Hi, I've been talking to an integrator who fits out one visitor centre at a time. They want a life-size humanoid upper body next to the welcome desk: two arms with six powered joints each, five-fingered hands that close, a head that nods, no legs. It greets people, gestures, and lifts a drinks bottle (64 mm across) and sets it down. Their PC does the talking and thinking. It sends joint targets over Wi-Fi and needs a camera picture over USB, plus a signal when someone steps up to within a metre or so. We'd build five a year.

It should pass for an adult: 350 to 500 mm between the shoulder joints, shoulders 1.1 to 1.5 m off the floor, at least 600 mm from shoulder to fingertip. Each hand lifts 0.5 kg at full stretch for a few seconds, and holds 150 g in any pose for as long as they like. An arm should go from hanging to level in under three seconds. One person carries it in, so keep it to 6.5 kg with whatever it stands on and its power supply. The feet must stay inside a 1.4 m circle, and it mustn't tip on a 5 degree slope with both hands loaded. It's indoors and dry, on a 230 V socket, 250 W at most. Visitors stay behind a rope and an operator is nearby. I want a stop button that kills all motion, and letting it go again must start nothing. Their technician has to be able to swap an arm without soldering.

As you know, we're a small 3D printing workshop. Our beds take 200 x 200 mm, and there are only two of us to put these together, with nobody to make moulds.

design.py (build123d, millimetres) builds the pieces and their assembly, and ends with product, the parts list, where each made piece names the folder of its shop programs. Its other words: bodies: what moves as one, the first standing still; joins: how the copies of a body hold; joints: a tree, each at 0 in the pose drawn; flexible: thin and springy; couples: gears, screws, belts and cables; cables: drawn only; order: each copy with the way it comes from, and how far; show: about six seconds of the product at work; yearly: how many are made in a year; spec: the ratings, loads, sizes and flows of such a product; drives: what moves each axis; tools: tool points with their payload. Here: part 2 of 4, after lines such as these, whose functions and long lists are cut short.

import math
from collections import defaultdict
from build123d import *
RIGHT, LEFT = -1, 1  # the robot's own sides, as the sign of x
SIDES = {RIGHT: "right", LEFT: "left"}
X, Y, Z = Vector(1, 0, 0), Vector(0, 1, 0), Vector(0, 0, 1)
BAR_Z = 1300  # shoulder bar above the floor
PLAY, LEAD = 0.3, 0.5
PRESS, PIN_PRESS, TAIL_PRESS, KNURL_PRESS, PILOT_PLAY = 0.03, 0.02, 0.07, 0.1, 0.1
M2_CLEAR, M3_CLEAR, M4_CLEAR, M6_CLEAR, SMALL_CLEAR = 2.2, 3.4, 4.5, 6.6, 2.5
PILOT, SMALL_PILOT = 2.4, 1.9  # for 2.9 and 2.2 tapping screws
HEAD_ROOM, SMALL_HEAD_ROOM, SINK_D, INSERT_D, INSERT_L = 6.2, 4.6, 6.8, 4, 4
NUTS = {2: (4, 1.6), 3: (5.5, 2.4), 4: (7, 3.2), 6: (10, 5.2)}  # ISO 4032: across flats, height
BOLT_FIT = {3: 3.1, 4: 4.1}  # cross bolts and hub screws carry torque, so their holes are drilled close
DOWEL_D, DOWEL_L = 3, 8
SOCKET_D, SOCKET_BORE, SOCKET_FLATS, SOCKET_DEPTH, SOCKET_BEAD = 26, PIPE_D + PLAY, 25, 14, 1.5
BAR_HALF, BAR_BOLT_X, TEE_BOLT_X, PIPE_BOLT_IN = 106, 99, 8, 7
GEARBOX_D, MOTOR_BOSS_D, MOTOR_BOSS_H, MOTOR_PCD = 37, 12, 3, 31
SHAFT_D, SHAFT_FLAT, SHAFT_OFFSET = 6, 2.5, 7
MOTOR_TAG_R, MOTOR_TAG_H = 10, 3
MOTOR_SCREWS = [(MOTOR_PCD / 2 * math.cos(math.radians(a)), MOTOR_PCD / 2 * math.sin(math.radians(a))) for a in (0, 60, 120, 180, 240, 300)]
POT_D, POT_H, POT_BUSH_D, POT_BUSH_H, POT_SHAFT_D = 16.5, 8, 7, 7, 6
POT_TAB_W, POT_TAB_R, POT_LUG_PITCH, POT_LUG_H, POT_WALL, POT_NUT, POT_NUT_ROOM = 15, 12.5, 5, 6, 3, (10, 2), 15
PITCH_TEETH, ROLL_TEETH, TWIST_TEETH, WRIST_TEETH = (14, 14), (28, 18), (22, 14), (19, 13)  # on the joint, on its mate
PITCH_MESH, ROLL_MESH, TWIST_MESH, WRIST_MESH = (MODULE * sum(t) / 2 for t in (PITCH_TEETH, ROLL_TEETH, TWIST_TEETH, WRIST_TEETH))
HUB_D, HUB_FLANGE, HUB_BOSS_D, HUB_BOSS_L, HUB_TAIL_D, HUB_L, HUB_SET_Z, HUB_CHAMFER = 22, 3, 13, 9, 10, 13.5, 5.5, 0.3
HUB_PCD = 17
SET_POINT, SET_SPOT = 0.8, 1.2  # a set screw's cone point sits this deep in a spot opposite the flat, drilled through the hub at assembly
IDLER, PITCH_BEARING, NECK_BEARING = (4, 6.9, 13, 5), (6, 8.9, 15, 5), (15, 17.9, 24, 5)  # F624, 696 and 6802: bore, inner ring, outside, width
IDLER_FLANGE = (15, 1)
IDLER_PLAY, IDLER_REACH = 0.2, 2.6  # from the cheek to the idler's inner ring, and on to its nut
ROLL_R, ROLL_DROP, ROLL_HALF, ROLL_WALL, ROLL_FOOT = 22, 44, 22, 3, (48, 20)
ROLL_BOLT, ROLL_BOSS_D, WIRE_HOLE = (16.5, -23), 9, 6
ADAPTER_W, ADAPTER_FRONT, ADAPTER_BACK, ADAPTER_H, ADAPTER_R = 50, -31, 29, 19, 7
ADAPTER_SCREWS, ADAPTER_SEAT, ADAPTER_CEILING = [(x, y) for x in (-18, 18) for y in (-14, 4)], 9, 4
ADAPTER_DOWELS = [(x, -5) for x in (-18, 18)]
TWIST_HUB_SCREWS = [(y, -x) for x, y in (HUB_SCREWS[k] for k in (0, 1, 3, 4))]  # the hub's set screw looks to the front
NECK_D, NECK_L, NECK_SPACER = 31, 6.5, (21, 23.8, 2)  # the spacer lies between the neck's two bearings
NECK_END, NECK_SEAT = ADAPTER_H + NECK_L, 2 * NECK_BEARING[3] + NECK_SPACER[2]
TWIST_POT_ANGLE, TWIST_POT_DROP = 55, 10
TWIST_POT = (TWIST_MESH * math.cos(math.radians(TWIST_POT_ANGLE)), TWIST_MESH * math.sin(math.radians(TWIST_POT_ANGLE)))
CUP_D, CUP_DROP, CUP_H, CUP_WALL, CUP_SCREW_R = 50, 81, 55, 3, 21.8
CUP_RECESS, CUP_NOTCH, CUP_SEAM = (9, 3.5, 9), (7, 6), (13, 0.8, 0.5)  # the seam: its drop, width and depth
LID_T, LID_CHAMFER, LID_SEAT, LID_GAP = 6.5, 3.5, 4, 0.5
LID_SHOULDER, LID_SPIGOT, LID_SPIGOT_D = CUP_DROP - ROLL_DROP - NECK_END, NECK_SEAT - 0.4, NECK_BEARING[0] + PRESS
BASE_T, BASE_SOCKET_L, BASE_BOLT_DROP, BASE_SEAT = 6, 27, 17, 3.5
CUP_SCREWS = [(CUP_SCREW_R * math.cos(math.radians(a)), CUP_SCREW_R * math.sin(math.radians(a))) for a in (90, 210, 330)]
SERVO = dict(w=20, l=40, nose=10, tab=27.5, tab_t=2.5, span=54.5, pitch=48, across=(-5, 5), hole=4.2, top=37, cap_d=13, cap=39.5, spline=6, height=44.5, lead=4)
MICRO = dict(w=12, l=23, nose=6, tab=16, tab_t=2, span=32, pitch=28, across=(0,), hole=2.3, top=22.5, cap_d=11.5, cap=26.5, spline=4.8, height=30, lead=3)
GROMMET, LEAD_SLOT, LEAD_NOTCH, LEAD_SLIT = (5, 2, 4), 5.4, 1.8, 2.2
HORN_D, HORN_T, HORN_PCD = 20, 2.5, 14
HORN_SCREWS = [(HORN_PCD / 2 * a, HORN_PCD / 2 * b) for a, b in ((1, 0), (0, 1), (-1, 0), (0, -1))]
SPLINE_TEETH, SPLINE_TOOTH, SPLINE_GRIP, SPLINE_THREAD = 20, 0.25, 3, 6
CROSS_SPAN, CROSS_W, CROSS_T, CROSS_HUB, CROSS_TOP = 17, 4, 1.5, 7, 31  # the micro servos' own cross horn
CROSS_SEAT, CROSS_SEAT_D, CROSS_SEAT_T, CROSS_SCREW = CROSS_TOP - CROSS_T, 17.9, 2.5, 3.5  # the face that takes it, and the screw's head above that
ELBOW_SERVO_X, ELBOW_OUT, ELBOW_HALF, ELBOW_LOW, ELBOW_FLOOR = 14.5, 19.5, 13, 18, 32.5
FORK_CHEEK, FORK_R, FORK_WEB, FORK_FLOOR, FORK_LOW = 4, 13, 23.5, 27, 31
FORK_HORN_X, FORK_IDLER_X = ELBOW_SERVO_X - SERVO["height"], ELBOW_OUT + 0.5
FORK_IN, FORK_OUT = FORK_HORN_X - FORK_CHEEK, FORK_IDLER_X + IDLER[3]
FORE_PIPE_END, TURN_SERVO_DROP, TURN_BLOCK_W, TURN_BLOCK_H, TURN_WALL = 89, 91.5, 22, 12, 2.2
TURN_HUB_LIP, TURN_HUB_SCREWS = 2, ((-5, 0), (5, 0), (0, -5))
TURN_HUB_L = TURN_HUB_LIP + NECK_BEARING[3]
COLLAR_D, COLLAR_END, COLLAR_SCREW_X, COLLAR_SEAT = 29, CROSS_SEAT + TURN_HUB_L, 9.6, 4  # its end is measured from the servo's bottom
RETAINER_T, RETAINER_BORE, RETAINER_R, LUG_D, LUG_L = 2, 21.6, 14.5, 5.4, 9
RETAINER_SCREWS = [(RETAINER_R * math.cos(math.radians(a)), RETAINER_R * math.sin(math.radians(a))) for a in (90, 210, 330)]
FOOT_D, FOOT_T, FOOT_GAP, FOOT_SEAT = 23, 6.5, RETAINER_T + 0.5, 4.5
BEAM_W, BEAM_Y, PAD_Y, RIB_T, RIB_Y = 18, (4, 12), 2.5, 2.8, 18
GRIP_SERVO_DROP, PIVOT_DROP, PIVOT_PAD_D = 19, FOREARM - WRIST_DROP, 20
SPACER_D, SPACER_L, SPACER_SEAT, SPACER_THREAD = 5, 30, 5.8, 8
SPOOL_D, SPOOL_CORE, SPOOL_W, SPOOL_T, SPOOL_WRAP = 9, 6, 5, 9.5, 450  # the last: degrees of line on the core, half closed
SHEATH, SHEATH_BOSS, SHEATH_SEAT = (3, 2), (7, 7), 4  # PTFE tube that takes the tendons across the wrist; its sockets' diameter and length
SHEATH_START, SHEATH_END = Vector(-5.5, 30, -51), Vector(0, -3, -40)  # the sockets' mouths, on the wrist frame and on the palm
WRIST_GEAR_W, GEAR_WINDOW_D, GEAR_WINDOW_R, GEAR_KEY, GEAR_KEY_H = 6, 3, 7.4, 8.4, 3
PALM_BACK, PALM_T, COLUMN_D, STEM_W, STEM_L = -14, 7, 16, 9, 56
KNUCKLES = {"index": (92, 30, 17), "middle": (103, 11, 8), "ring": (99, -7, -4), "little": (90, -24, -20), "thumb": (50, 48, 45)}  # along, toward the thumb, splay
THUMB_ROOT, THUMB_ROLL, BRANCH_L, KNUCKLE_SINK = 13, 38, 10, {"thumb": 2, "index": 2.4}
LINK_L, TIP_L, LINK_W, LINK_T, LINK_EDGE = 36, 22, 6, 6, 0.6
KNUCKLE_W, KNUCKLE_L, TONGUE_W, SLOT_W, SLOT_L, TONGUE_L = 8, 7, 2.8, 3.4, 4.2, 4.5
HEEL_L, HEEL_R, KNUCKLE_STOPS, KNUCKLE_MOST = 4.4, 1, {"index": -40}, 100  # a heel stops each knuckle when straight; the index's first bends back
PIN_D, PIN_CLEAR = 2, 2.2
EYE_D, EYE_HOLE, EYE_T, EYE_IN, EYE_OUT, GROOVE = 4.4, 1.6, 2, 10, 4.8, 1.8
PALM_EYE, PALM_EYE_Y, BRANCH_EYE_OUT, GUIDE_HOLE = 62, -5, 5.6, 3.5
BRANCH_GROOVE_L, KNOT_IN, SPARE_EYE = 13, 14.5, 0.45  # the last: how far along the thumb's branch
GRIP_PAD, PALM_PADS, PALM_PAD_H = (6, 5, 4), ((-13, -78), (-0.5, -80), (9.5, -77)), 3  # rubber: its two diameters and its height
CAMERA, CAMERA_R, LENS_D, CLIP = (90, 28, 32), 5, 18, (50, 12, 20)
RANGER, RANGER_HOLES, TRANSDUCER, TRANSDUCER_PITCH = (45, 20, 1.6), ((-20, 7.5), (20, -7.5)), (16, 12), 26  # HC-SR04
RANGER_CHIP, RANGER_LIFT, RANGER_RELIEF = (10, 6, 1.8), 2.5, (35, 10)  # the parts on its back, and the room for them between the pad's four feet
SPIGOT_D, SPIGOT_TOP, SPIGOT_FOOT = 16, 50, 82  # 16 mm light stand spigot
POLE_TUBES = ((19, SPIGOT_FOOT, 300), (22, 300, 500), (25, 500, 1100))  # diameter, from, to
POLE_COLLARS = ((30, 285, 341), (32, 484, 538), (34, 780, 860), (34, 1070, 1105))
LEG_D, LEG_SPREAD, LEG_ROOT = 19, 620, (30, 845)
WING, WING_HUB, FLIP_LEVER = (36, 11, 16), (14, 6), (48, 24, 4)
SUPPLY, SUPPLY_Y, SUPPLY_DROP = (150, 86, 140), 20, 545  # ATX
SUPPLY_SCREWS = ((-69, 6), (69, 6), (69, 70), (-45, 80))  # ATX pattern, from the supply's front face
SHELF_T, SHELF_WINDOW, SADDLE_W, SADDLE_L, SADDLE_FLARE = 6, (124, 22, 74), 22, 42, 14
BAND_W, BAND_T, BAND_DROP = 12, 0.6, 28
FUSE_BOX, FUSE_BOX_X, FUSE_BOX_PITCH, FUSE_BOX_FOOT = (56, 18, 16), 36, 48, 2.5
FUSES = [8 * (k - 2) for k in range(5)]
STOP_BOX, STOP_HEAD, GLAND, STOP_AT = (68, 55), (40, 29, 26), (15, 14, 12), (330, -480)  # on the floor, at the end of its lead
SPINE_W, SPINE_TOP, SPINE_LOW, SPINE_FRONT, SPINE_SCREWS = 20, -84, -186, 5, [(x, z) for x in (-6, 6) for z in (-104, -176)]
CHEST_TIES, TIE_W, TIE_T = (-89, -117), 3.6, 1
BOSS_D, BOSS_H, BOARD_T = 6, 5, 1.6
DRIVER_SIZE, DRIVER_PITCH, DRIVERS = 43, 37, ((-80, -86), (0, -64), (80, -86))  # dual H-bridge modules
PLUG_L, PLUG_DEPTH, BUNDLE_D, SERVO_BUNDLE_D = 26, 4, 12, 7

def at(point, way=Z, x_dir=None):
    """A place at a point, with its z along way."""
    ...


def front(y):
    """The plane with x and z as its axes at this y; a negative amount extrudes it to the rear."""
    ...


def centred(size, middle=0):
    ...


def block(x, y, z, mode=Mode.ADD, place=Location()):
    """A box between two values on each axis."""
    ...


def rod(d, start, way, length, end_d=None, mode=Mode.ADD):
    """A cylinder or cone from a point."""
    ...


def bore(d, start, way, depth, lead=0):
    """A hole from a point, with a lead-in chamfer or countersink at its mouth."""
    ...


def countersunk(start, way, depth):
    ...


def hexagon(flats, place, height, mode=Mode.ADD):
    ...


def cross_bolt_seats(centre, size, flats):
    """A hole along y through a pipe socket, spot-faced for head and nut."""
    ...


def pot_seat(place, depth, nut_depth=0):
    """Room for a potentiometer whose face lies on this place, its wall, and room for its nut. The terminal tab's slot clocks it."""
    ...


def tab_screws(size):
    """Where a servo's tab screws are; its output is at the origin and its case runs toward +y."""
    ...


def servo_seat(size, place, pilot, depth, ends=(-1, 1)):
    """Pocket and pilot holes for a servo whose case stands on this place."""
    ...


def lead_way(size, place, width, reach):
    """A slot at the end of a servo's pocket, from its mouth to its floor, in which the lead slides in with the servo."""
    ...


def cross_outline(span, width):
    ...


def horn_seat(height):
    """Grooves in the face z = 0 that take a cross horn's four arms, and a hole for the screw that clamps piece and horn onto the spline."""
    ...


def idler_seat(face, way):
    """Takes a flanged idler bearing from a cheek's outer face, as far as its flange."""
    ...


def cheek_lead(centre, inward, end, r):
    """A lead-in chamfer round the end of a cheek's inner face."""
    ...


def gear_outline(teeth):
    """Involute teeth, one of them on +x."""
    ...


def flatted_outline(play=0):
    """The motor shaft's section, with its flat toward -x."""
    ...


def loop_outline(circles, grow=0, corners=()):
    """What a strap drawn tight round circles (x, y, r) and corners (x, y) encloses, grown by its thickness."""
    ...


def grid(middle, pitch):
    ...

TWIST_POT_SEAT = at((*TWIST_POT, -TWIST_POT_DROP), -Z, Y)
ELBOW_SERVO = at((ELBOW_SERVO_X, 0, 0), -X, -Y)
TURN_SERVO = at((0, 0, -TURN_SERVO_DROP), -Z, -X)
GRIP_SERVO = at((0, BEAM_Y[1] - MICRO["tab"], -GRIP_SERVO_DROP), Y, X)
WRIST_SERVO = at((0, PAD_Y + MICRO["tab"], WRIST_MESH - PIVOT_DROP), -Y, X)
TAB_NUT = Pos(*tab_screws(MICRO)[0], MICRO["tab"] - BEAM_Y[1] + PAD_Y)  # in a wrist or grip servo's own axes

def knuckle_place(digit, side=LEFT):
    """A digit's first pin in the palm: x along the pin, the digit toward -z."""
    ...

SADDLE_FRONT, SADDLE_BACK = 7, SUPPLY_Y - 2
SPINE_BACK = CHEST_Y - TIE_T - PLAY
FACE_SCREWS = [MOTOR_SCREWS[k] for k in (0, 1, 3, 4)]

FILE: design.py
# ---------------------------------------------------------------- arm twist

def make_adapter():
    """Holds the twist hub and potentiometer, and in its neck the two bearings that take the arm's bending. Its top, z = 0, is dowelled to the roll body."""
    set_z = -ADAPTER_CEILING - HUB_SET_Z
    with BuildPart() as part:
        block(centred(ADAPTER_W), (ADAPTER_FRONT, ADAPTER_BACK), (-ADAPTER_H, 0))
        fillet(part.edges().filter_by(Axis.Y).group_by(Axis.Z)[0], ADAPTER_R)
        chamfer(part.edges().filter_by(Axis.Y).group_by(Axis.Z)[-1], 2)
        rod(NECK_D, (0, 0, -ADAPTER_H), -Z, NECK_L)
        bore(HUB_D + PILOT_PLAY / 2, (0, 0, -NECK_END), Z, NECK_END - ADAPTER_CEILING)
        bore(NECK_BEARING[2] - PRESS, (0, 0, -NECK_END), Z, NECK_SEAT, LEAD)
        bore(SHAFT_D + 1, (0, 0, 0), -Z, ADAPTER_CEILING)
        for x, y in TWIST_HUB_SCREWS:
            countersunk((x, y, 0), -Z, ADAPTER_CEILING)
        bore(4.5, (0, ADAPTER_FRONT, set_z), Y, -ADAPTER_FRONT)
        bore(8, (0, ADAPTER_FRONT, set_z), Y, 12, LEAD)
        pot_seat(TWIST_POT_SEAT, TWIST_POT_DROP, ADAPTER_H)
        block((0, WIRE_HOLE), (HUB_PCD / 2, TWIST_POT[1]), (-TWIST_POT_DROP, -ADAPTER_CEILING), Mode.SUBTRACT)
        block(centred(WIRE_HOLE, TWIST_POT[0] - POT_TAB_R + 2), (TWIST_POT[1], ADAPTER_BACK), (-WIRE_HOLE, 0), Mode.SUBTRACT)
        for x, y in ADAPTER_SCREWS:
            bore(M3_CLEAR, (x, y, 0), -Z, ADAPTER_H)
            bore(HEAD_ROOM, (x, y, -ADAPTER_SEAT), -Z, ADAPTER_H)
        for x, y in ADAPTER_DOWELS:
            bore(BOLT_FIT[3], (x, y, 0), -Z, DOWEL_L / 2 + 1, PLAY)
    return part.part


def make_neck_spacer():
    with BuildPart() as part:
        rod(NECK_SPACER[1], (0, 0, 0), Z, NECK_SPACER[2])
        bore(NECK_SPACER[0], (0, 0, 0), Z, NECK_SPACER[2])
    return part.part


def head_notch(seat, way):
    """Room for a screw's head, open to the cup's rim."""
    with BuildSketch(Plane(seat, x_dir=(*seat[:2], 0), z_dir=way)) as notch:
        SlotCenterPoint((HEAD_ROOM, 0), (0, 0), HEAD_ROOM)
    extrude(notch.sketch, BASE_T - 2.5, mode=Mode.SUBTRACT)


def make_cup_lid():
    """Its gear turns the potentiometer, and its spigot runs in the adapter's bearings. The close bore centres it on the motor's shaft before its screws go in."""
    with BuildPart() as part:
        rod(CUP_D, (0, 0, 0), Z, LID_T)
        chamfer(part.faces().sort_by(Axis.Z)[-1].edges(), LID_CHAMFER)
        extrude(gear_outline(TWIST_TEETH[0]), LID_SHOULDER - LID_GAP)
        rod(NECK_BEARING[1], (0, 0, 0), Z, LID_SHOULDER)
        rod(LID_SPIGOT_D, (0, 0, 0), Z, LID_SHOULDER + LID_SPIGOT)
        chamfer(part.faces().sort_by(Axis.Z)[-1].edges(), LEAD)
        bore(SHAFT_D + PILOT_PLAY, (0, 0, 0), Z, CUP_H, LEAD)
        bore(HUB_TAIL_D + PLAY, (0, 0, CUP_DROP - ROLL_DROP - ADAPTER_CEILING - HUB_L - LID_GAP), Z, HUB_L)  # room for the hub's tail
        for x, y in CUP_SCREWS:
            bore(M3_CLEAR, (x, y, 0), Z, LID_T)
            head_notch((x, y, LID_SEAT), Z)
    return part.part


def make_twist_cup():
    """The twist motor goes in from below and is screwed to the top wall, z = 0."""
    with BuildPart() as part:
        rod(CUP_D, (0, 0, 0), -Z, CUP_H)
        chamfer(part.edges().filter_by(GeomType.CIRCLE), LEAD)
        bore(GEARBOX_D + PLAY, (0, 0, -CUP_H), Z, CUP_H - CUP_WALL, LEAD)
        bore(MOTOR_BOSS_D + PLAY, (0, 0, -CUP_WALL), Z, CUP_WALL, LEAD)
        for x, y in FACE_SCREWS:
            countersunk((x, y, 0), -Z, CUP_WALL)
        for x, y in CUP_SCREWS:
            bore(PILOT, (x, y, 0), -Z, 11)
            bore(PILOT, (x, y, -CUP_H), Z, 14)
        for turn in (0, 120, 240):
            block(centred(CUP_RECESS[0]), (-CUP_D, CUP_RECESS[1] - CUP_D / 2), (-CUP_RECESS[2], 0), Mode.SUBTRACT, Rot(Z=turn))
        with BuildSketch(Plane.XZ):
            with Locations((CUP_D / 2, -CUP_SEAM[0])):
                Rectangle(2 * CUP_SEAM[2], CUP_SEAM[1])
        revolve(axis=Axis.Z, mode=Mode.SUBTRACT)
        block(centred(CUP_NOTCH[0]), (-CUP_D, 0), (-CUP_H, CUP_NOTCH[1] - CUP_H), Mode.SUBTRACT)
    return part.part


def make_cup_base():
    """Closes the cup from below, and takes the upper arm's pipe."""
    with BuildPart() as part:
        rod(CUP_D, (0, 0, 0), -Z, BASE_T)
        chamfer(part.edges().filter_by(GeomType.CIRCLE), LEAD)
        rod(SOCKET_D, (0, 0, -BASE_T), -Z, BASE_SOCKET_L)
        fillet(part.edges().filter_by(GeomType.CIRCLE).filter_by_position(Axis.Z, -BASE_T, -BASE_T).sort_by(SortBy.RADIUS)[0], 3)
        bore(SOCKET_BORE, (0, 0, -BASE_T - BASE_SOCKET_L), Z, BASE_SOCKET_L, LEAD)
        cross_bolt_seats((0, 0, -BASE_T - BASE_BOLT_DROP), 3, SOCKET_FLATS)
        for x, y in CUP_SCREWS:
            bore(M3_CLEAR, (x, y, 0), -Z, BASE_T)
            head_notch((x, y, -BASE_SEAT), -Z)
    return part.part


# ---------------------------------------------------------------- elbow

def make_elbow_housing():
    """The servo lies across it with its horn toward -x; the idler's nut is in the outer wall. The servo's lead leaves by open slots in the underside."""
    with BuildPart() as part:
        block((ELBOW_SERVO_X - SERVO["tab"], ELBOW_OUT), centred(2 * ELBOW_HALF), (-ELBOW_LOW, ELBOW_FLOOR))
        chamfer(part.edges().filter_by(Axis.X).group_by(Axis.Z)[0], 2)
        rod(SOCKET_D - 0.4, (0, 0, ELBOW_FLOOR), Z, SOCKET_DEPTH)
        bead, bead_d = Vector(0, 0, ELBOW_FLOOR + SOCKET_DEPTH - SOCKET_BEAD), SOCKET_D - 0.4 + 2 * SOCKET_BEAD
        rod(bead_d, bead, Z, SOCKET_BEAD)
        rod(bead_d, bead, -Z, SOCKET_BEAD, SOCKET_D - 0.4)
        rod(IDLER[1], (ELBOW_OUT, 0, 0), X, FORK_IDLER_X - IDLER_PLAY - ELBOW_OUT)
        bore(SOCKET_BORE, (0, 0, ELBOW_FLOOR + SOCKET_DEPTH), -Z, SOCKET_DEPTH, LEAD)
        cross_bolt_seats((0, 0, ELBOW_FLOOR + PIPE_BOLT_IN), 3, SOCKET_FLATS)
        servo_seat(SERVO, ELBOW_SERVO, PILOT, 9, ends=(-1,))
        bore(M4_CLEAR - 0.3, (0, 0, 0), X, FORK_OUT)
        hexagon(NUTS[4][0] + PLAY, at((ELBOW_SERVO_X, 0, 0), X, Y), FORK_IDLER_X - IDLER_PLAY - IDLER_REACH - ELBOW_SERVO_X, Mode.SUBTRACT)
        lead_way(SERVO, ELBOW_SERVO, LEAD_SLOT, GROMMET[1] + 0.2)
        lead_way(SERVO, ELBOW_SERVO, LEAD_SLIT, ELBOW_LOW)
        block(centred(WIRE_HOLE, ELBOW_SERVO_X - SERVO["lead"]), centred(2 * ELBOW_HALF), (-ELBOW_LOW, -SERVO["nose"] - GROMMET[1]), Mode.SUBTRACT)
    return part.part


def make_elbow_fork():
    """One cheek is screwed to the horn, the other holds the idler bearing."""
    with BuildPart() as part:
        with BuildSketch(Plane.YZ.offset(FORK_IN)):
            Circle(FORK_R)
            Rectangle(2 * FORK_R, FORK_LOW, align=(Align.CENTER, Align.MAX))
        extrude(amount=FORK_OUT - FORK_IN)
        fillet(part.edges().filter_by(Axis.Y).group_by(Axis.Z)[0], 3)
        with BuildSketch(Plane.XZ):
            with Locations((FORK_HORN_X, -FORK_WEB)):
                RectangleRounded(FORK_IDLER_X - FORK_HORN_X, 2 * FORK_LOW, 1, align=Align.MIN)
        extrude(amount=FORK_R, both=True, mode=Mode.SUBTRACT)
        cheek_lead((FORK_HORN_X, 0, 0), X, Z, FORK_R)
        cheek_lead((FORK_IDLER_X, 0, 0), -X, Z, FORK_R)
        rod(SOCKET_D - 0.4, (0, 0, -FORK_FLOOR), -Z, SOCKET_DEPTH)
        bore(SOCKET_BORE, (0, 0, -FORK_FLOOR - SOCKET_DEPTH), Z, SOCKET_DEPTH, LEAD)
        cross_bolt_seats((0, 0, -FORK_FLOOR - PIPE_BOLT_IN), 3, SOCKET_FLATS)
        for y, z in HORN_SCREWS:
            bore(BOLT_FIT[3], (FORK_IN, y, z), X, FORK_CHEEK)
        bore(HEAD_ROOM, (FORK_IN, 0, 0), X, FORK_CHEEK)
        idler_seat((FORK_OUT, 0, 0), -X)
    return part.part


# ---------------------------------------------------------------- forearm and wrist

def make_turn_block():
    """A socket for the forearm's pipe on a cross block that holds the turn servo. The origin is the elbow."""
    face, middle = -TURN_SERVO_DROP - MICRO["tab"], MICRO["l"] / 2 - MICRO["nose"]
    mouth = SOCKET_DEPTH - FORE_PIPE_END
    with BuildPart() as part:
        with BuildSketch(Plane.XY.offset(face)):
            with Locations((0, middle)):
                RectangleRounded(TURN_BLOCK_W, MICRO["span"] + 4, 4)
        extrude(amount=TURN_BLOCK_H)
        block(centred(MICRO["w"] + 2 * TURN_WALL), centred(MICRO["l"] + 2 * TURN_WALL, middle), (face, -FORE_PIPE_END))
        rod(SOCKET_D, (0, 0, face), Z, mouth - face)
        bore(SOCKET_BORE, (0, 0, mouth), -Z, SOCKET_DEPTH, LEAD)
        cross_bolt_seats((0, 0, PIPE_BOLT_IN - FORE_PIPE_END), 3, SOCKET_FLATS)
        servo_seat(MICRO, TURN_SERVO, SMALL_PILOT, 6, ends=(1,))  # the collar holds its other end
        lead_way(MICRO, TURN_SERVO, LEAD_SLOT, SOCKET_D)
        for side in SIDES:
            bore(SMALL_PILOT, (side * COLLAR_SCREW_X, 0, face), Z, 7)
    return part.part


def make_turn_collar():
    """Straddles the turn servo, centred on its cap, and holds the bearing that carries the hand. z = 0 is the servo's bottom."""
    with BuildPart() as part:
        rod(COLLAR_D, (0, 0, MICRO["tab"]), Z, COLLAR_END - MICRO["tab"])
        chamfer(part.edges().filter_by(GeomType.CIRCLE), LEAD)
        for x, y in RETAINER_SCREWS:
            rod(LUG_D, (x, y, COLLAR_END), -Z, LUG_L)
            bore(SMALL_PILOT, (x, y, COLLAR_END), -Z, LUG_L)
        block(centred(MICRO["w"] + 0.4), centred(COLLAR_D), (0, MICRO["top"]), Mode.SUBTRACT)
        bore(MICRO["cap_d"] + 0.2, (0, 0, 0), Z, COLLAR_END)
        block(centred(MICRO["cap_d"] / 2 + 2 * PLAY), (0, 0.75 * MICRO["cap_d"] + PLAY), (0, COLLAR_END), Mode.SUBTRACT)
        bore(NECK_BEARING[2] - 2, (0, 0, COLLAR_END), -Z, COLLAR_END - MICRO["cap"])
        bore(NECK_BEARING[2] - PRESS, (0, 0, COLLAR_END), -Z, NECK_BEARING[3], PLAY)
        for side in SIDES:
            bore(SMALL_CLEAR, (side * COLLAR_SCREW_X, 0, 0), Z, COLLAR_END)
            bore(SMALL_HEAD_ROOM, (side * COLLAR_SCREW_X, 0, MICRO["tab"] + COLLAR_SEAT), Z, COLLAR_END)
    return part.part


def make_bearing_retainer():
    """Screwed onto the turn collar, it clamps the bearing's outer ring against its shoulder."""
    with BuildPart() as part:
        with BuildSketch():
            Circle(COLLAR_D / 2 - LEAD)
            with Locations(RETAINER_SCREWS):
                Circle(LUG_D / 2)
                Circle(SMALL_CLEAR / 2, mode=Mode.SUBTRACT)
            Circle(RETAINER_BORE / 2, mode=Mode.SUBTRACT)
        extrude(amount=RETAINER_T)
    return part.part


def make_turn_hub():
    """Sits on the turn servo's horn; the wrist frame's screws clamp the bearing's inner ring against its lip."""
    with BuildPart() as part:
        rod(NECK_BEARING[0] + PRESS, (0, 0, 0), Z, TURN_HUB_L)
        chamfer(part.faces().sort_by(Axis.Z)[-1].edges(), PLAY)
        rod(NECK_BEARING[1], (0, 0, 0), Z, TURN_HUB_LIP)
        horn_seat(TURN_HUB_L)
        bore(SMALL_HEAD_ROOM, (0, 0, CROSS_SCREW), Z, TURN_HUB_L)
        for x, y in TURN_HUB_SCREWS:
            bore(SMALL_PILOT, (x, -y, 0), Z, TURN_HUB_L)
    return part.part


def make_wrist_frame():
    """A foot on the turn hub, z = 0, and a ribbed beam for the grip servo, the wrist servo, the tendons' sheath and the hand's pivot."""
    rib_end = WRIST_MESH - PIVOT_DROP - MICRO["nose"]
    with BuildPart() as part:
        with BuildSketch(front(BEAM_Y[0])):
            with Locations((0, -PIVOT_DROP)):
                Rectangle(BEAM_W, PIVOT_DROP - FOOT_SEAT, align=(Align.CENTER, Align.MIN))
                Circle(PIVOT_PAD_D / 2)
        extrude(amount=BEAM_Y[0] - BEAM_Y[1])
        block(centred(BEAM_W), (PAD_Y, BEAM_Y[0]), (COLUMN_D / 2 + LEAD - PIVOT_DROP, -FOOT_SEAT))
        for side in SIDES:
            with BuildSketch(Plane.YZ.offset(side * BEAM_W / 2)):
                ramp = RIB_Y - BEAM_Y[1]
                Polygon((BEAM_Y[1], -FOOT_SEAT), (BEAM_Y[1], rib_end), (RIB_Y, rib_end + ramp), (RIB_Y, -FOOT_SEAT - ramp), align=None)
                if side * SHEATH_START.X > 0:
                    low, high = SHEATH_START.Z, SHEATH_START.Z + SHEATH_BOSS[1]
                    Polygon((RIB_Y, low - ramp), (SHEATH_START.Y, low), (SHEATH_START.Y, high), (RIB_Y, high + ramp), align=None)
            extrude(amount=-side * RIB_T)
        sheath_socket(SHEATH_START, Z)
        rod(FOOT_D, (0, 0, -FOOT_T), Z, FOOT_T - FOOT_GAP)
        rod(NECK_BEARING[1], (0, 0, 0), -Z, FOOT_T)
        for seat in (GRIP_SERVO, WRIST_SERVO):  # the lead's notch leaves no room for a pilot hole, so that tab takes a screw and a sunk nut
            servo_seat(MICRO, seat, SMALL_PILOT, BEAM_Y[1] - PAD_Y, ends=(1,))
            lead_way(MICRO, seat, LEAD_SLOT, LEAD_NOTCH)
            nut = seat * TAB_NUT
            bore(M2_CLEAR, nut.position, Plane(seat).z_dir, BEAM_Y[1] - PAD_Y)
            hexagon(NUTS[2][0] + PILOT_PLAY, nut, NUTS[2][1], Mode.SUBTRACT)
        for x, y in TURN_HUB_SCREWS:
            bore(SMALL_CLEAR, (x, y, 0), -Z, FOOT_T)
            bore(SMALL_HEAD_ROOM, (x, y, -FOOT_SEAT), -Z, FOOT_T - FOOT_SEAT)
        bore(M3_CLEAR, (0, BEAM_Y[0], -PIVOT_DROP), Y, BEAM_Y[1])
        bore(SPACER_D + 0.1, (0, BEAM_Y[0], -PIVOT_DROP), Y, SPACER_SEAT, PLAY)
    return part.part


def sheath_socket(mouth, way):
    """A boss in which the tendons' sheath ends; the lines run on through it."""
    rod(SHEATH_BOSS[0], mouth, way, SHEATH_BOSS[1])
    bore(SHEATH[0] + PILOT_PLAY, mouth, way, SHEATH_SEAT, PLAY)
    bore(SHEATH[1], mouth + way * SHEATH_BOSS[1], -way, SHEATH_BOSS[1], 2 * LEAD)


def make_wrist_pinion():
    height = CROSS_SEAT_T + LEAD + WRIST_GEAR_W
    with BuildPart() as part:
        extrude(Plane.XY.offset(CROSS_SEAT_T) * gear_outline(WRIST_TEETH[1]), height - CROSS_SEAT_T)
        rod(CROSS_SEAT_D + 1, (0, 0, 0), Z, CROSS_SEAT_T)
        horn_seat(height)
        bore(SMALL_HEAD_ROOM, (0, 0, CROSS_SCREW), Z, height)
    return part.part


def make_wrist_gear():
    """Its square key, below z = 0, and its face are glued to the palm's column."""
    with BuildPart() as part:
        extrude(gear_outline(WRIST_TEETH[0]), WRIST_GEAR_W)
        with PolarLocations(GEAR_WINDOW_R, 4):
            Hole(GEAR_WINDOW_D / 2)
        block(centred(GEAR_KEY), centred(GEAR_KEY), (-GEAR_KEY_H, 0))
        chamfer(part.faces().sort_by(Axis.Z)[0].edges(), PLAY)
        bore(SPACER_D + PLAY, (0, 0, WRIST_GEAR_W), -Z, WRIST_GEAR_W + GEAR_KEY_H, PLAY)
    return part.part


def make_spool():
    """Winds the five tendons on a thin core, for force. They are knotted in the notch of its top rim, and its screw runs through it."""
    with BuildPart() as part:
        with BuildSketch(Plane.XZ):
            seat, rim, core, top = CROSS_SEAT_D / 2, SPOOL_D / 2, SPOOL_CORE / 2, CROSS_SEAT_T + SPOOL_W
            Polygon((0, 0), (seat, 0), (seat, CROSS_SEAT_T), (core, CROSS_SEAT_T), (core, top), (rim, top + rim - core), (rim, SPOOL_T), (0, SPOOL_T), align=None)
        revolve(axis=Axis.Z)
        horn_seat(SPOOL_T)
        block((core, SPOOL_D), centred(1.6), (top, SPOOL_T), Mode.SUBTRACT)
    return part.part


# ---------------------------------------------------------------- hand

def knuckle(place, back, stop=0):
    """A fork round a pin along x at this place, on a shank that runs back along +z. Its heels stop the next link at this bend."""
    with BuildPart(mode=Mode.PRIVATE) as fork:
        with BuildSketch(Plane.YZ) as cheek:
            Polygon((0, 0), (-LINK_T / 2, 0), (-LINK_T / 2, -HEEL_L), (0, -HEEL_L), (LINK_T / 3, -LINK_T / 3), align=None, rotation=stop)
            fillet(cheek.vertices().sort_by_distance((0, 0, 0))[-1], HEEL_R)
            Circle(LINK_T / 2)
            Rectangle(LINK_T, back, align=(Align.CENTER, Align.MIN))
        extrude(amount=KNUCKLE_W / 2, both=True)
        if not stop:
            chamfer(fork.edges().filter_by(Plane.YZ).filter_by_position(Axis.Z, -LINK_T, back - 1), LINK_EDGE)
    add(place * fork.part)
    block(centred(SLOT_W), centred(2 * LINK_T), (-LINK_T, SLOT_L), Mode.SUBTRACT, place)
    bore(PIN_D - PIN_PRESS, (place * Pos(-KNUCKLE_W / 2, 0, 0)).position, Plane(place).x_dir, KNUCKLE_W)


def eye(place, out=EYE_OUT):
    """A guide for the tendon, on the palm's side of this place."""
    start, way = (place * Pos(0, out, -EYE_T / 2)).position, Plane(place).z_dir
    block(centred(EYE_D), (0, out), centred(EYE_T), place=place)
    rod(EYE_D, start, way, EYE_T)
    bore(EYE_HOLE, start, way, EYE_T)


def finger_bone(length):
    """A tongue round the pin at the origin, and the bone that runs from it toward -z, with an eye for the tendon on the palm's side."""
    with BuildSketch(Plane.XY.offset(-TONGUE_L)) as section:
        Rectangle(LINK_W, LINK_T)
        chamfer(section.vertices(), LINK_EDGE)
    extrude(section.sketch, TONGUE_L - length)
    block(centred(TONGUE_W), centred(LINK_T), (-TONGUE_L, 0))
    rod(LINK_T, (-TONGUE_W / 2, 0, 0), X, TONGUE_W)
    bore(PIN_CLEAR, (-TONGUE_W / 2, 0, 0), X, TONGUE_W)
    eye(Pos(0, 0, -EYE_IN))


def make_finger_link():
    with BuildPart() as part:
        finger_bone(LINK_L - KNUCKLE_L)
        knuckle(Pos(0, 0, -LINK_L), KNUCKLE_L)
        eye(Pos(0, 0, EYE_IN - LINK_L))
        block(centred(GROOVE), (-LINK_T / 2, 1 - LINK_T / 2), (-LINK_L, -TONGUE_L), Mode.SUBTRACT)
    return part.part

def make_fingertip():
    """The tendon is knotted at its eye, and the elastic through the hole beyond it. Its round end takes a rubber pad."""
    with BuildPart() as part:
        finger_bone(TIP_L - LINK_W / 2)
        eye(Pos(0, 0, -EYE_IN - EYE_T))  # twice as thick, under the knot
        rod(LINK_W, (0, -LINK_T / 2, LINK_W / 2 - TIP_L), Y, LINK_T)
        block(centred(GROOVE), (-LINK_T / 2, 1 - LINK_T / 2), (-KNOT_IN, -TONGUE_L), Mode.SUBTRACT)
        bore(GROOVE, (0, -LINK_T / 2, -KNOT_IN), Y, LINK_T)
    return part.part


def palm(side):
    """A column on the wrist's pivot, a stem that fans out to four knuckles, and a branch for the thumb."""
    corner = lambda digit, edge, back: ((p := (knuckle_place(digit) * Pos(edge * KNUCKLE_W / 2, 0, back)).position).X, p.Z)
    heading = lambda digit, more=0: (-math.sin(a := math.radians(KNUCKLES[digit][2] + more)), -math.cos(a))
    fingers = [digit for digit in KNUCKLES if digit != "thumb"]
    root, thumb = Vector(0, -THUMB_ROOT), Vector(corner("thumb", 0, BRANCH_L))
    branch = at((root.X, PALM_BACK, root.Y), (thumb.X - root.X, 0, thumb.Y - root.Y), (thumb.Y - root.Y, 0, root.X - thumb.X))
    with BuildPart() as part:
        with BuildSketch(front(PALM_BACK)) as outline:
            with BuildLine():
                Polyline((-STEM_W / 2, -STEM_L), (-STEM_W / 2, 0), (STEM_W / 2, 0), (STEM_W / 2, -STEM_L))
                for edge, digit in ((-1, fingers[0]), (1, fingers[-1])):
                    Spline((edge * STEM_W / 2, -STEM_L), corner(digit, edge, BRANCH_L), tangents=((0, -1), heading(digit, -edge * 25)))
                for digit in fingers:
                    Polyline(corner(digit, -1, BRANCH_L), corner(digit, -1, KNUCKLE_L), corner(digit, 1, KNUCKLE_L), corner(digit, 1, BRANCH_L))
                for a, b in zip(fingers, fingers[1:]):
                    SagittaArc(corner(a, 1, BRANCH_L), corner(b, -1, BRANCH_L), 4.5)
            make_face()
            SlotCenterPoint((root + thumb) / 2, thumb, KNUCKLE_W - 0.5)
            fillet(outline.vertices().sort_by_distance((-STEM_W / 2, -THUMB_ROOT - KNUCKLE_W, 0))[0], 2)
        extrude(amount=-PALM_T)
        rod(COLUMN_D, (0, PALM_BACK, 0), Y, BEAM_Y[0] - 0.2 - PALM_BACK)
        for digit in KNUCKLES:
            knuckle(knuckle_place(digit), BRANCH_L + 2 * (digit in KNUCKLE_SINK), KNUCKLE_STOPS.get(digit, 0))
            eye(knuckle_place(digit) * Pos(0, 0, EYE_IN + 1), BRANCH_EYE_OUT)
        eye(branch * Pos(0, PALM_T / 2, SPARE_EYE * (thumb - root).length), BRANCH_EYE_OUT)
        for x, z in PALM_PADS:  # the pads stand above the lines and their eyes
            rod(GRIP_PAD[0], (x, PALM_BACK, z), Y, PALM_T + PALM_PAD_H)
        block(centred(SHEATH_BOSS[0] - 2), (PALM_BACK, SHEATH_END.Y), (SHEATH_END.Z - SHEATH_BOSS[1], SHEATH_END.Z))
        sheath_socket(SHEATH_END, -Z)
        block(centred(STEM_W - 1), (PALM_BACK, PALM_EYE_Y), (-PALM_EYE - EYE_T, -PALM_EYE))
        rod(STEM_W - 1, (0, PALM_EYE_Y, -PALM_EYE), -Z, EYE_T)
        bore(GUIDE_HOLE, (0, PALM_EYE_Y, -PALM_EYE), -Z, EYE_T)
        bore(SPACER_D + PLAY, (0, BEAM_Y[0] - 0.2, 0), -Y, SPACER_L, LEAD)
        block(centred(GEAR_KEY + PLAY), (PALM_BACK, PALM_BACK + GEAR_KEY_H + PLAY), centred(GEAR_KEY + PLAY), Mode.SUBTRACT)
        block(centred(GROOVE), (0, 1), (KNUCKLE_W, (thumb - root).length), Mode.SUBTRACT, branch)
        for digit in fingers:
            block(centred(GROOVE), (0, 1), (KNUCKLE_L, BRANCH_GROOVE_L), Mode.SUBTRACT, knuckle_place(digit) * Pos(0, PALM_BACK - knuckle_place(digit).position.Y, 0))
        for digit in KNUCKLES:  # the elastics are knotted through these
            bore(GROOVE, (knuckle_place(digit) * Pos(0, -LINK_T, KNUCKLE_L)).position, Plane(knuckle_place(digit)).y_dir, 2 * LINK_T)
        if side == RIGHT:
            mirror(about=Plane.YZ, mode=Mode.REPLACE)
    return part.part


def make_left_palm():
    return palm(LEFT)


def make_right_palm():
    return palm(RIGHT)


# ---------------------------------------------------------------- bought parts, to their sizes

def make_screw(kind, d, length):
    """The face under the head is z = 0; for a countersunk or set screw, its top."""
    head_d, head_h = {"ISO7045": (2 * d - 0.4 * (d == 3), 0.8 * d), "TAPPING": (1.9 * d, 0.83 * d), "ISO4762": (1.5 * d + 1, d), "ISO7380": (1.9 * d, 0.55 * d)}.get(kind, (0, 0))
    with BuildPart() as part:
        rod(d, (0, 0, 0), -Z, length)
        tip = {"TAPPING": 0.8 * d, "ISO4027": (d - SET_POINT) / 2}.get(kind, 0.12 * d)
        chamfer(part.edges().sort_by(Axis.Z)[0], *((tip, 0.4 * d) if kind == "TAPPING" else (tip,)), reference=part.faces().filter_by(GeomType.CYLINDER)[0] if kind == "TAPPING" else None)
        if kind == "ISO10642":
            rod(2.24 * d, (0, 0, 0), -Z, 0.62 * d, d)
        elif head_h:
            rod(head_d, (0, 0, 0), Z, head_h)
            fillet(part.edges().sort_by(Axis.Z)[-1], head_h * {"ISO4762": 0.1, "ISO7380": 0.8}.get(kind, 0.45))
        if kind in ("ISO7045", "TAPPING"):
            for turn in (0, 90):
                block(centred(d), centred(d / 4), (head_h / 2, head_h), Mode.SUBTRACT, Rot(Z=turn))
        else:
            hexagon({"ISO4762": 2.5 / 3, "ISO4027": 0.5, "ISO7380": 0.625}.get(kind, 2 / 3) * d, at((0, 0, head_h), -Z), 0.4 * d, Mode.SUBTRACT)
    return part.part


def make_nut(d, flats, height, collar=0):
    with BuildPart() as part:
        hexagon(flats, Location(), height)
        if collar:
            rod(0.95 * flats, (0, 0, height), Z, collar, 0.8 * flats)
        bore(d, (0, 0, 0), Z, height + collar)
    return part.part


def make_ring(inside, outside, height, way=Z):
    """A washer, spacer, insert or bearing ring."""
    with BuildPart() as part:
        rod(outside, (0, 0, 0), way, height)
        bore(inside, (0, 0, 0), way, height)
    return part.part


def make_idler_outer_ring():
    """With its flange, and its shields sunk below the rings' faces."""
    with BuildPart() as part:
        rod(IDLER[2], (0, 0, 0), Z, IDLER[3])
        rod(IDLER_FLANGE[0], (0, 0, IDLER[3]), -Z, IDLER_FLANGE[1])
        bore(IDLER[1] + 0.1, (0, 0, 0), Z, IDLER[3])
        for z, way in ((0, Z), (IDLER[3], -Z)):
            bore(IDLER[2] - 2, (0, 0, z), way, PLAY)
    return part.part


def make_dowel():
    with BuildPart() as part:
        rod(DOWEL_D, (0, 0, 0), Z, DOWEL_L)
        chamfer(part.edges().filter_by(GeomType.CIRCLE), PLAY)
    return part.part


def make_pin():
    with BuildPart() as part:
        rod(PIN_D, (0, 0, 0), Z, KNUCKLE_W)
        chamfer(part.edges().filter_by(GeomType.CIRCLE), 0.2)
        for turn in range(0, 360, 60):
            block((PIN_D / 2 - 0.1, PIN_D), centred(0.2), ((KNUCKLE_W + SLOT_W) / 2, KNUCKLE_W), Mode.SUBTRACT, Rot(Z=turn))
    return part.part


def make_grip_pad():
    """A rubber foot; its sticky face is z = 0."""
    with BuildPart() as part:
        rod(GRIP_PAD[0], (0, 0, 0), -Z, GRIP_PAD[2], GRIP_PAD[1])
    return part.part


def make_wing_screw(length):
    with BuildPart() as part:
        with BuildSketch(Plane.XY.offset(WING_HUB[1] - 2)):
            Ellipse(WING[0] / 2, WING[1] / 2)
        extrude(amount=WING[2] - WING_HUB[1] + 2)
        fillet(part.faces().sort_by(Axis.Z)[-1].edges(), 1.2)
        rod(WING_HUB[0], (0, 0, 0), Z, WING_HUB[1])
        rod(6, (0, 0, 0), -Z, length)
    return part.part


def make_motor(gearbox, can_d, can, offset):
    """The gearbox's face is z = 0 and the shaft's axis is z; the gearbox's middle lies toward +y."""
    back = -gearbox - can
    with BuildPart() as part:
        rod(GEARBOX_D, (0, offset, 0), -Z, gearbox)
        rod(can_d, (0, offset, -gearbox), -Z, can)
        fillet(part.faces().sort_by(Axis.Z)[0].edges(), 1)
        rod(MOTOR_BOSS_D, (0, 0, 0), Z, MOTOR_BOSS_H)
        rod(9, (0, offset, back), -Z, 1.5)
        for side in SIDES:
            block(centred(0.5, side * MOTOR_TAG_R), centred(2.8, offset), (back - MOTOR_TAG_H, back))
        bore(SHAFT_D + 0.06, (0, 0, MOTOR_BOSS_H), -Z, MOTOR_BOSS_H + 16)
        for x, y in MOTOR_SCREWS:
            bore(3, (x, y + offset, 0), -Z, 6)
    return part.part


def make_motor_shaft(length, flat):
    with BuildPart() as part:
        extrude(flatted_outline(), length)
        rod(SHAFT_D, (0, 0, -15.9), Z, 15.9 + length - flat)
        rod(SET_POINT + 2 * SET_SPOT, (SHAFT_D / 2, 0, length - HUB_SET_Z), -X, SET_SPOT, SET_POINT, Mode.SUBTRACT)
    return part.part


def make_pot():
    """Its face is z = 0, with the threaded bush above; three lugs point back from the tab toward -y."""
    with BuildPart() as part:
        rod(POT_D, (0, 0, 0), -Z, POT_H - 0.2)
        block(centred(POT_TAB_W), (-POT_TAB_R, 0), (-1.5, 0))
        for k in (-1, 0, 1):
            block(centred(1.5, k * POT_LUG_PITCH), centred(0.5, 1 - POT_TAB_R), (-POT_LUG_H, 0))
        rod(POT_BUSH_D, (0, 0, 0), Z, POT_BUSH_H)
        bore(5.06, (0, 0, POT_BUSH_H), -Z, POT_BUSH_H + 4)
    return part.part


def make_pot_shaft(length):
    """Knurled and slotted at its end."""
    with BuildPart() as part:
        rod(5, (0, 0, -3.9), Z, length)
        rod(POT_SHAFT_D, (0, 0, POT_BUSH_H + 0.1), Z, length - POT_BUSH_H - 0.1)
        chamfer(part.faces().sort_by(Axis.Z)[-1].edges(), 0.4)
        block(centred(POT_SHAFT_D), centred(1), (length - 2, length), Mode.SUBTRACT)
    return part.part


def make_servo(size):
    """Stands on z = 0, with its output on the z axis and its case toward +y."""
    middle = size["l"] / 2 - size["nose"]
    with BuildPart() as part:
        with BuildSketch():
            with Locations((0, middle)):
                RectangleRounded(size["w"], size["l"], 1)
        extrude(amount=size["top"])
        block(centred(size["w"] - 1), centred(size["span"], middle), (size["tab"], size["tab"] + size["tab_t"]))
        with BuildSketch(Plane.XY.offset(size["top"])):
            Circle(size["cap_d"] / 2)
            with Locations((0, size["cap_d"] / 2)):
                Circle(size["cap_d"] / 4)
        extrude(amount=size["cap"] - size["top"])
        for x, y in tab_screws(size):
            bore(size["hole"], (x, y, size["tab"]), Z, size["tab_t"])
        bore(size["spline"] + 0.06, (0, 0, size["cap"]), -Z, 8)
        if size is SERVO:
            block(centred(GROMMET[0]), (-size["nose"] - GROMMET[1], 0), centred(GROMMET[2], size["lead"]))
        else:
            block(centred(GROMMET[0]), (-size["nose"], 1 - size["nose"]), centred(LEAD_NOTCH, size["lead"]), Mode.SUBTRACT)
    return part.part


def make_servo_output():
    """The spline of a standard servo with its 25-tooth aluminium disc horn."""
    face = SERVO["height"]
    with BuildPart() as part:
        rod(SERVO["spline"], (0, 0, SERVO["cap"] - 7.9), Z, 9)
        rod(9, (0, 0, SERVO["cap"] + PLAY), Z, face - SERVO["cap"] - PLAY)
        rod(HORN_D, (0, 0, face), -Z, HORN_T)
        for x, y in HORN_SCREWS:
            bore(3, (x, y, face), -Z, HORN_T)
    return part.part


def spline_outline():
    with BuildSketch() as outline:
        Polygon(*(Vector(MICRO["spline"] / 2 - SPLINE_TOOTH * (k % 2), 0).rotate(Axis.Z, 180 * k / SPLINE_TEETH) for k in range(2 * SPLINE_TEETH)), align=None)
    return outline.sketch


def make_micro_output():
    with BuildPart() as part:
        rod(MICRO["spline"], (0, 0, MICRO["cap"] - 7.9), Z, 7.9)
        extrude(Plane.XY.offset(MICRO["cap"]) * spline_outline(), MICRO["height"] - MICRO["cap"])
        bore(2, (0, 0, MICRO["height"]), -Z, SPLINE_THREAD)
    return part.part


def make_cross_horn():
    """In the servo's own axes."""
    with BuildPart() as part:
        extrude(Plane.XY.offset(CROSS_SEAT) * cross_outline(CROSS_SPAN, CROSS_W), CROSS_T)
        rod(CROSS_HUB, (0, 0, MICRO["height"] - SPLINE_GRIP), Z, CROSS_SEAT - MICRO["height"] + SPLINE_GRIP)
        extrude(spline_outline(), MICRO["height"], mode=Mode.SUBTRACT)
        bore(M2_CLEAR, (0, 0, 0), Z, CROSS_TOP)
    return part.part


def make_webcam():
    """Upside down, with its folded clip on top; its lens looks toward -y."""
    long, deep, high = CAMERA
    with BuildPart() as part:
        with BuildSketch(Plane.YZ):
            RectangleRounded(deep, high, CAMERA_R)
        extrude(amount=long)
        fillet(part.faces().sort_by(Axis.X)[-1].edges(), 4)
        with BuildSketch(front(-deep / 2)):  # the seam round the front glass
            with Locations((long / 2 - 1, 0)):
                RectangleRounded(long - 8, high - 2 * CAMERA_R - 1, 3)
                RectangleRounded(long - 9, high - 2 * CAMERA_R - 2, 2.5, mode=Mode.SUBTRACT)
        extrude(amount=-0.4, mode=Mode.SUBTRACT)
        bore(LENS_D - 2, (long / 2, -deep / 2, 0), Y, 1, 1)
        rod(LENS_D / 2 + 2, (long / 2, 1 - deep / 2, 0), -Y, 0.8)
        bore(LENS_D / 2 - 3, (long / 2, -deep / 2, 0), Y, 2, 1)
        block(centred(20, long / 2 + 5), centred(8), (high / 2, high / 2 + 4))
        with BuildSketch(front(-CLIP[1] / 2)):
            with Locations((long / 2 + 5, high / 2 + 2 + CLIP[2] / 2)):
                RectangleRounded(CLIP[0], CLIP[2], 5)
        extrude(amount=-CLIP[1])
    return part.part


def make_ranger_board():
    with BuildPart() as part:
        block(centred(RANGER[0]), centred(RANGER[1]), (0, RANGER[2]))
        with BuildSketch(Plane.XY.offset(RANGER[2])):
            with Locations((0, 7)):
                SlotOverall(10, 4)
        extrude(amount=3)
        block(centred(10), (-RANGER[1] / 2 - 4, -RANGER[1] / 2 + 2), (RANGER[2], RANGER[2] + 2.5))
        for k in (-1, 0, 1):
            block(centred(RANGER_CHIP[0], 14 * k), centred(RANGER_CHIP[1]), (-RANGER_CHIP[2], 0))
        for x, y in RANGER_HOLES:
            for flip in (1, -1):
                bore(2.3, (x, flip * y, 0), Z, RANGER[2])
    return part.part


def make_transducer():
    with BuildPart() as part:
        rod(TRANSDUCER[0], (0, 0, 0), Z, TRANSDUCER[1])
        fillet(part.faces().sort_by(Axis.Z)[-1].edges(), 0.6)
        bore(TRANSDUCER[0] - 4, (0, 0, TRANSDUCER[1]), -Z, 5)
    return part.part


DRIVER_TERMINALS = {"motor a": (-17.5, -3), "motor b": (17.5, -3), "power": (-6, -17.5), "logic": (9, -17.5)}
TERMINAL_H = 10


def make_driver():
    with BuildPart() as part:
        with BuildSketch():
            Rectangle(DRIVER_SIZE, DRIVER_SIZE)
            with GridLocations(DRIVER_PITCH, DRIVER_PITCH, 2, 2):
                Circle(1.6, mode=Mode.SUBTRACT)
        extrude(amount=BOARD_T)
        for x in (-6, 6):
            block(centred(6, x), centred(5, 10), (BOARD_T, BOARD_T + 1.7))
        for (x, y), size in zip(DRIVER_TERMINALS.values(), ((7.5, 10), (7.5, 10), (15, 7.5), (11, 5))):
            block(centred(size[0], x), centred(size[1], y), (BOARD_T, BOARD_T + TERMINAL_H))
        for x in (-6, 6):
            rod(8, (x, -6, BOARD_T), Z, 10)
    return part.part


def make_stop_switch():
    """The box of the emergency stop, with a gland toward +y."""
    wide, high = STOP_BOX
    with BuildPart() as part:
        with BuildSketch():
            RectangleRounded(wide, wide, 6)
        extrude(amount=high)
        fillet(part.faces().sort_by(Axis.Z)[-1].edges(), 3)
        rod(GLAND[0], (0, wide / 2, GLAND[2]), Y, GLAND[1])
    return part.part


def make_stop_button():
    head_d, stem_d, high = STOP_HEAD
    with BuildPart() as part:
        rod(head_d, (0, 0, high / 2), Z, high / 2)
        fillet(part.faces().sort_by(Axis.Z)[-1].edges(), 8)
        rod(stem_d, (0, 0, 0), Z, high / 2)
    return part.part


def make_fuse_box():
    long, wide, high = FUSE_BOX
    with BuildPart() as part:
        block(centred(long), centred(wide), (0, FUSE_BOX_FOOT))
        block(centred(long - 16), centred(wide), (0, high - 5))
        for x in FUSES:
            block(centred(4, x), centred(wide - 4), (0, high))
        for x in centred(FUSE_BOX_PITCH):
            bore(3.2, (x, 0, 0), Z, FUSE_BOX_FOOT)
    return part.part


SUPPLY_GROMMET, SUPPLY_INLET = (-46, 36), (-30, 48)
INLET, INLET_RIM, CONNECTOR_L = (24, 16, 17), 3, 36  # IEC 60320 C14


def make_supply():
    """Its top front edge lies on the x axis. The leads leave at the top; the mains inlet and the screws are underneath."""
    wide, deep, high = SUPPLY
    with BuildPart() as part:
        block(centred(wide), (0, deep), (-high, 0))
        fillet(part.edges().filter_by(Axis.Z), 1.5)
        for d in (116, 92, 68):  # the fan's guard
            with BuildSketch(front(deep)):
                with Locations((0, -high / 2)):
                    Circle(d / 2)
                    Circle(d / 2 - 9, mode=Mode.SUBTRACT)
                    Rectangle(wide, 4, mode=Mode.SUBTRACT)
            extrude(amount=2, mode=Mode.SUBTRACT)
        for k in range(8):
            block(centred(4, 9 * k - 15), (30, 66), (-2, 0), Mode.SUBTRACT)
            block(centred(4, 7 * k + 3), (30, 66), (-high, 2 - high), Mode.SUBTRACT)
        for x, z in grid((0, -high / 2 + 10), (wide - 28, high - 56)):  # the dimples that carry its board
            block(centred(7, x), (0, 1), centred(7, z), Mode.SUBTRACT)
            rod(4, (x, 1, z), -Y, 0.8)
        rod(22, (*SUPPLY_GROMMET, 0), Z, 3)
        block(centred(30, SUPPLY_INLET[0]), centred(22, SUPPLY_INLET[1]), (-high - INLET_RIM, -high))
        block(centred(INLET[0], SUPPLY_INLET[0]), centred(INLET[1], SUPPLY_INLET[1]), (-high - INLET_RIM, INLET[2] - high - INLET_RIM), Mode.SUBTRACT)
        for x, y in SUPPLY_SCREWS:
            bore(3.5, (x, y, -high), Z, 8)
    return part.part


def make_light_stand():
    with BuildPart() as part:
        rod(SPIGOT_D, (0, 0, -SPIGOT_TOP), -Z, SPIGOT_FOOT - SPIGOT_TOP)
        for d, top, low in POLE_TUBES:
            rod(d, (0, 0, -top), -Z, low - top)
        for d, top, low in POLE_COLLARS:
            rod(d, (0, 0, -top), -Z, low - top)
        rod(5, (0, 0, -SPIGOT_FOOT - 14), -Y, POLE_TUBES[0][0] / 2 + 1)  # the spigot's rivet
        for (d, top, _), turn in zip(POLE_COLLARS[:3], (180, 110, 150)):
            block((0, d / 2 + 9), centred(14), centred(18, -top - 16), place=Rot(Z=turn))
            block((d / 2, d / 2 + 12), (7, 12), centred(30, -top - 18), place=Rot(Z=turn))
        (d, top, _), (long, high, thick) = POLE_COLLARS[0], FLIP_LEVER
        with BuildSketch(front(1 - d / 2 - thick)):  # the top collar's lever lies across its front
            with Locations((long / 2 - d / 2 - 12, -top - 20)):
                RectangleRounded(long, high, high / 3)
        extrude(amount=-thick)
        block(centred(thick, -d / 2 - 10), (-d / 2, 0), centred(high / 3, -top - 20))
        root, foot = Vector(LEG_ROOT[0], 0, -LEG_ROOT[1]), Vector(LEG_SPREAD, 0, 13 - BAR_Z)
        brace = Vector(10, 0, -POLE_COLLARS[3][1] - 18)
        for turn in (30, 150, 270):
            leg = lambda p: p.rotate(Axis.Z, turn)
            block((0, LEG_ROOT[0] + 14), centred(25), centred(28, -LEG_ROOT[1]), place=Rot(Z=turn))
            rod(7, leg(root - Y * 14), leg(Y), 28)
            rod(LEG_D, leg(root), leg(foot - root), (foot - root).length)
            rod(8, leg(brace), leg((root + foot) / 2 - brace), ((root + foot) / 2 - brace).length)
            rod(32, leg(Vector(LEG_SPREAD, 0, -BAR_Z)), Z, 26, 28)
    return part.part


def make_tie(circles, corners, head):
    """A cable tie drawn tight, with its head at a place on its outside."""
    with BuildPart() as part:
        extrude(loop_outline(circles, TIE_T, corners), TIE_W / 2, both=True)
        block((0, 4.5), centred(5), centred(TIE_W + 1), place=head)
        extrude(loop_outline(circles, 0, corners), TIE_W, both=True, mode=Mode.SUBTRACT)
    return part.part


def make_bundle_tie(d):
    with BuildPart() as part:
        rod(d + 2 * TIE_T, (0, 0, -TIE_W / 2), Z, TIE_W)
        block((d / 2, d / 2 + 5), centred(5), centred(TIE_W + 1))
        block((d / 2, d / 2 + 10), centred(TIE_T), centred(TIE_W))
        bore(d, (0, 0, -TIE_W), Z, 2 * TIE_W)
    return part.part


def make_plug_joint(ways, pitch):
    wide, half = pitch * ways + 1.5, 0.8 * pitch
    with BuildPart() as part:
        block(centred(wide), (-half, half), centred(PLUG_L))
        block(centred(2), (-half - 1, 0), centred(10))
        block(centred(wide), (half - 0.4, half), centred(0.6), Mode.SUBTRACT)
        for k in range(ways):
            for end in (-1, 1):
                bore(0.85 * pitch, ((k - (ways - 1) / 2) * pitch, 0, end * PLUG_L / 2), -end * Z, PLUG_DEPTH)
    return part.part


def make_band_clamp():
    r, corners = POLE_TUBES[2][0] / 2, [(x, SADDLE_BACK) for x in centred(SADDLE_W)]
    with BuildPart() as part:
        extrude(loop_outline([(0, 0, r)], BAND_T, corners), BAND_W / 2, both=True)
        block(centred(14), (-r - 7, -r), centred(BAND_W))
        block(centred(14), (BAND_T - r - 7, -r - BAND_T), centred(BAND_W - 2 * BAND_T), Mode.SUBTRACT)
        rod(7 - BAND_T, (-7, -r - 3.5, 0), X, 20)
        bore(7 - 3 * BAND_T, (-7, -r - 3.5, 0), X, 20 - BAND_T)
        extrude(loop_outline([(0, 0, r)], 0, corners), BAND_W, both=True, mode=Mode.SUBTRACT)
    return part.part


def make_chest_tie():
    r = POLE_TUBES[0][0] / 2
    corners = [(x, y) for x in centred(SPINE_W) for y in (SPINE_FRONT, SPINE_BACK)]
    return make_tie([(0, 0, r)], corners, Rot(Z=-100) * Pos(r, 0, 0))


def make_harness_tie(d, bundle):
    """Holds a bundle, toward +x, against a tube."""
    return make_tie([(0, 0, d / 2), ((d + bundle) / 2, 0, bundle / 2)], [], Pos(d / 2 + bundle, 0, 0))


def make_supply_plug():
    """The supply's unused 24-way plug."""
    with BuildPart() as part:
        block(centred(52), centred(10), (-20, 0))
        block(centred(6), (5, 8), (-18, -4))
    return part.part


def make_mains_connector():
    """IEC 60320 C13; its nose is above z = 0."""
    with BuildPart() as part:
        block(centred(INLET[0] + 6), centred(INLET[1] + 4), (-CONNECTOR_L, 0))
        fillet(part.edges().filter_by(Axis.Z), 4)
        block(centred(INLET[0]), centred(INLET[1]), (0, INLET[2] - 1))
    return part.part


def make_mains_plug():
    with BuildPart() as part:
        block(centred(36), (0, 30), (0, 20))
        fillet(part.edges().filter_by(Axis.Y), 6)
        for x, z, d in ((-9.5, 6, 5), (9.5, 6, 5), (0, 14, 7)):
            rod(d, (x, 30, z), Y, 17)
    return part.part


def make_usb_plug():
    with BuildPart() as part:
        block(centred(16), (0, 24), (0, 8))
        block(centred(12), (24, 36), centred(4.5, 4))
    return part.part


# ---------------------------------------------------------------- where every copy lies, in the order of assembly

PLACES, BODIES = defaultdict(list), {"frame": []}
FRAMES = {"frame": Pos(0, 0, BAR_Z)}
ORDER, JOINS, JOINTS, COUPLES, DRIVES, TOOLS, CABLES = ([] for _ in range(7))
BAR = FRAMES["frame"]


def spot(place, *point):
    return (place * Pos(*point)).position


def heading(place, way=Z):
    return spot(place, way) - place.position


def numbers(vector):
    return [round(v, 4) for v in vector]


def last(piece):
    return f"{piece}-{len(PLACES[piece])}"


def copy_of(piece, body, place):
    PLACES[piece].append(place)
    BODIES.setdefault(body, []).append(last(piece))
    return last(piece)


def step(steps, names, way, travel):
    steps.append({"put": list(names), "from": numbers(way), "travel": travel})


def put(steps, piece, body, place, way=Z, travel=30):
    """Places a copy that comes in along way, which is given in the copy's own axes."""
    name = copy_of(piece, body, place)
    step(steps, [name], heading(place, way), travel)
    return name


def put_all(steps, piece, body, places, way=Z, travel=30):
    names = [copy_of(piece, body, place) for place in places]
    step(steps, names, heading(places[0], way), travel)
    return names


def put_unit(steps, parts, way, travel):
    """The parts of a bought unit, each (piece, body, place), go in together along way, in the first one's axes."""
    names = [copy_of(*part) for part in parts]
    step(steps, names, heading(parts[0][2], way), travel)
    return names


def put_group(steps, name, group, way, travel):
    steps.append({"group": name, "steps": group})
    step(steps, ["@" + name], way, travel)


def wrap(steps, piece, body, place):
    name = copy_of(piece, body, place)
    steps.append({"put": [name], "in_place": "tied"})
    return name


def hinge(name, on, moves, place, way=Z, span=None):
    JOINTS.append({"name": name, "type": "hinge", "on": on, "moves": moves, "at": numbers(place.position), "axis": numbers(heading(place, way)), **({"range": list(span)} if span else {})})


def meshed(wheel, place, teeth):
    """Turns a gear's place until a gap faces the wheel's teeth."""
    out, back = (wheel.inverse() * place).position, (place.inverse() * wheel).position
    sense = round(heading(wheel).dot(heading(place)))
    return place * Rot(Z=math.degrees(math.atan2(back.Y, back.X) + sense * math.atan2(out.Y, out.X) * teeth[0] / teeth[1]) + 180 / teeth[1])


def glue(*pieces):
    """Joins the copies of two pieces that were placed last."""
    JOINS.append([*map(last, pieces), "glue"])


def cross_bolt(steps, body, place, size=3, flats=SOCKET_FLATS):
    """A bolt from the front through socket and pipe, and its nut."""
    put(steps, f"Cross bolt M{size}", body, place * at((0, -flats / 2, 0), -Y), travel=35)
    put(steps, "Lock nut M3" if size == 3 else "Nut M4", body, place * at((0, flats / 2, 0), Y), travel=10)


def fit_pot(steps, name, body, seat, kind, gear, gear_out, wheel, teeth, way=-Z):
    """A potentiometer with its nut and gear. Gives the gear's name; its shaft gets a hinge."""
    gear_place = meshed(wheel, seat * Pos(0, 0, gear_out), teeth)
    _, shaft = put_unit(steps, [(f"{kind} pot", body, seat), (f"{kind} pot shaft", name, gear_place * Pos(0, 0, -gear_out))], way, 60)
    put(steps, "Pot nut", body, seat * Pos(0, 0, POT_WALL), travel=20)
    pinion = put(steps, gear, name, gear_place, travel=15)
    JOINS.append([pinion, shaft, "press"])
    hinge(name, body, name, seat)
    return pinion


def gear_couple(follower, drive, teeth, between, sense=-1):
    """sense is 1 where the follower rides round a wheel that stands still."""
    axes = {j["name"]: Vector(j["axis"]) for j in JOINTS}
    COUPLES.append({"follows": follower, "drive": drive, "ratio": sense * round(axes[follower].dot(axes[drive])) * teeth[0] / teeth[1], "between": between})
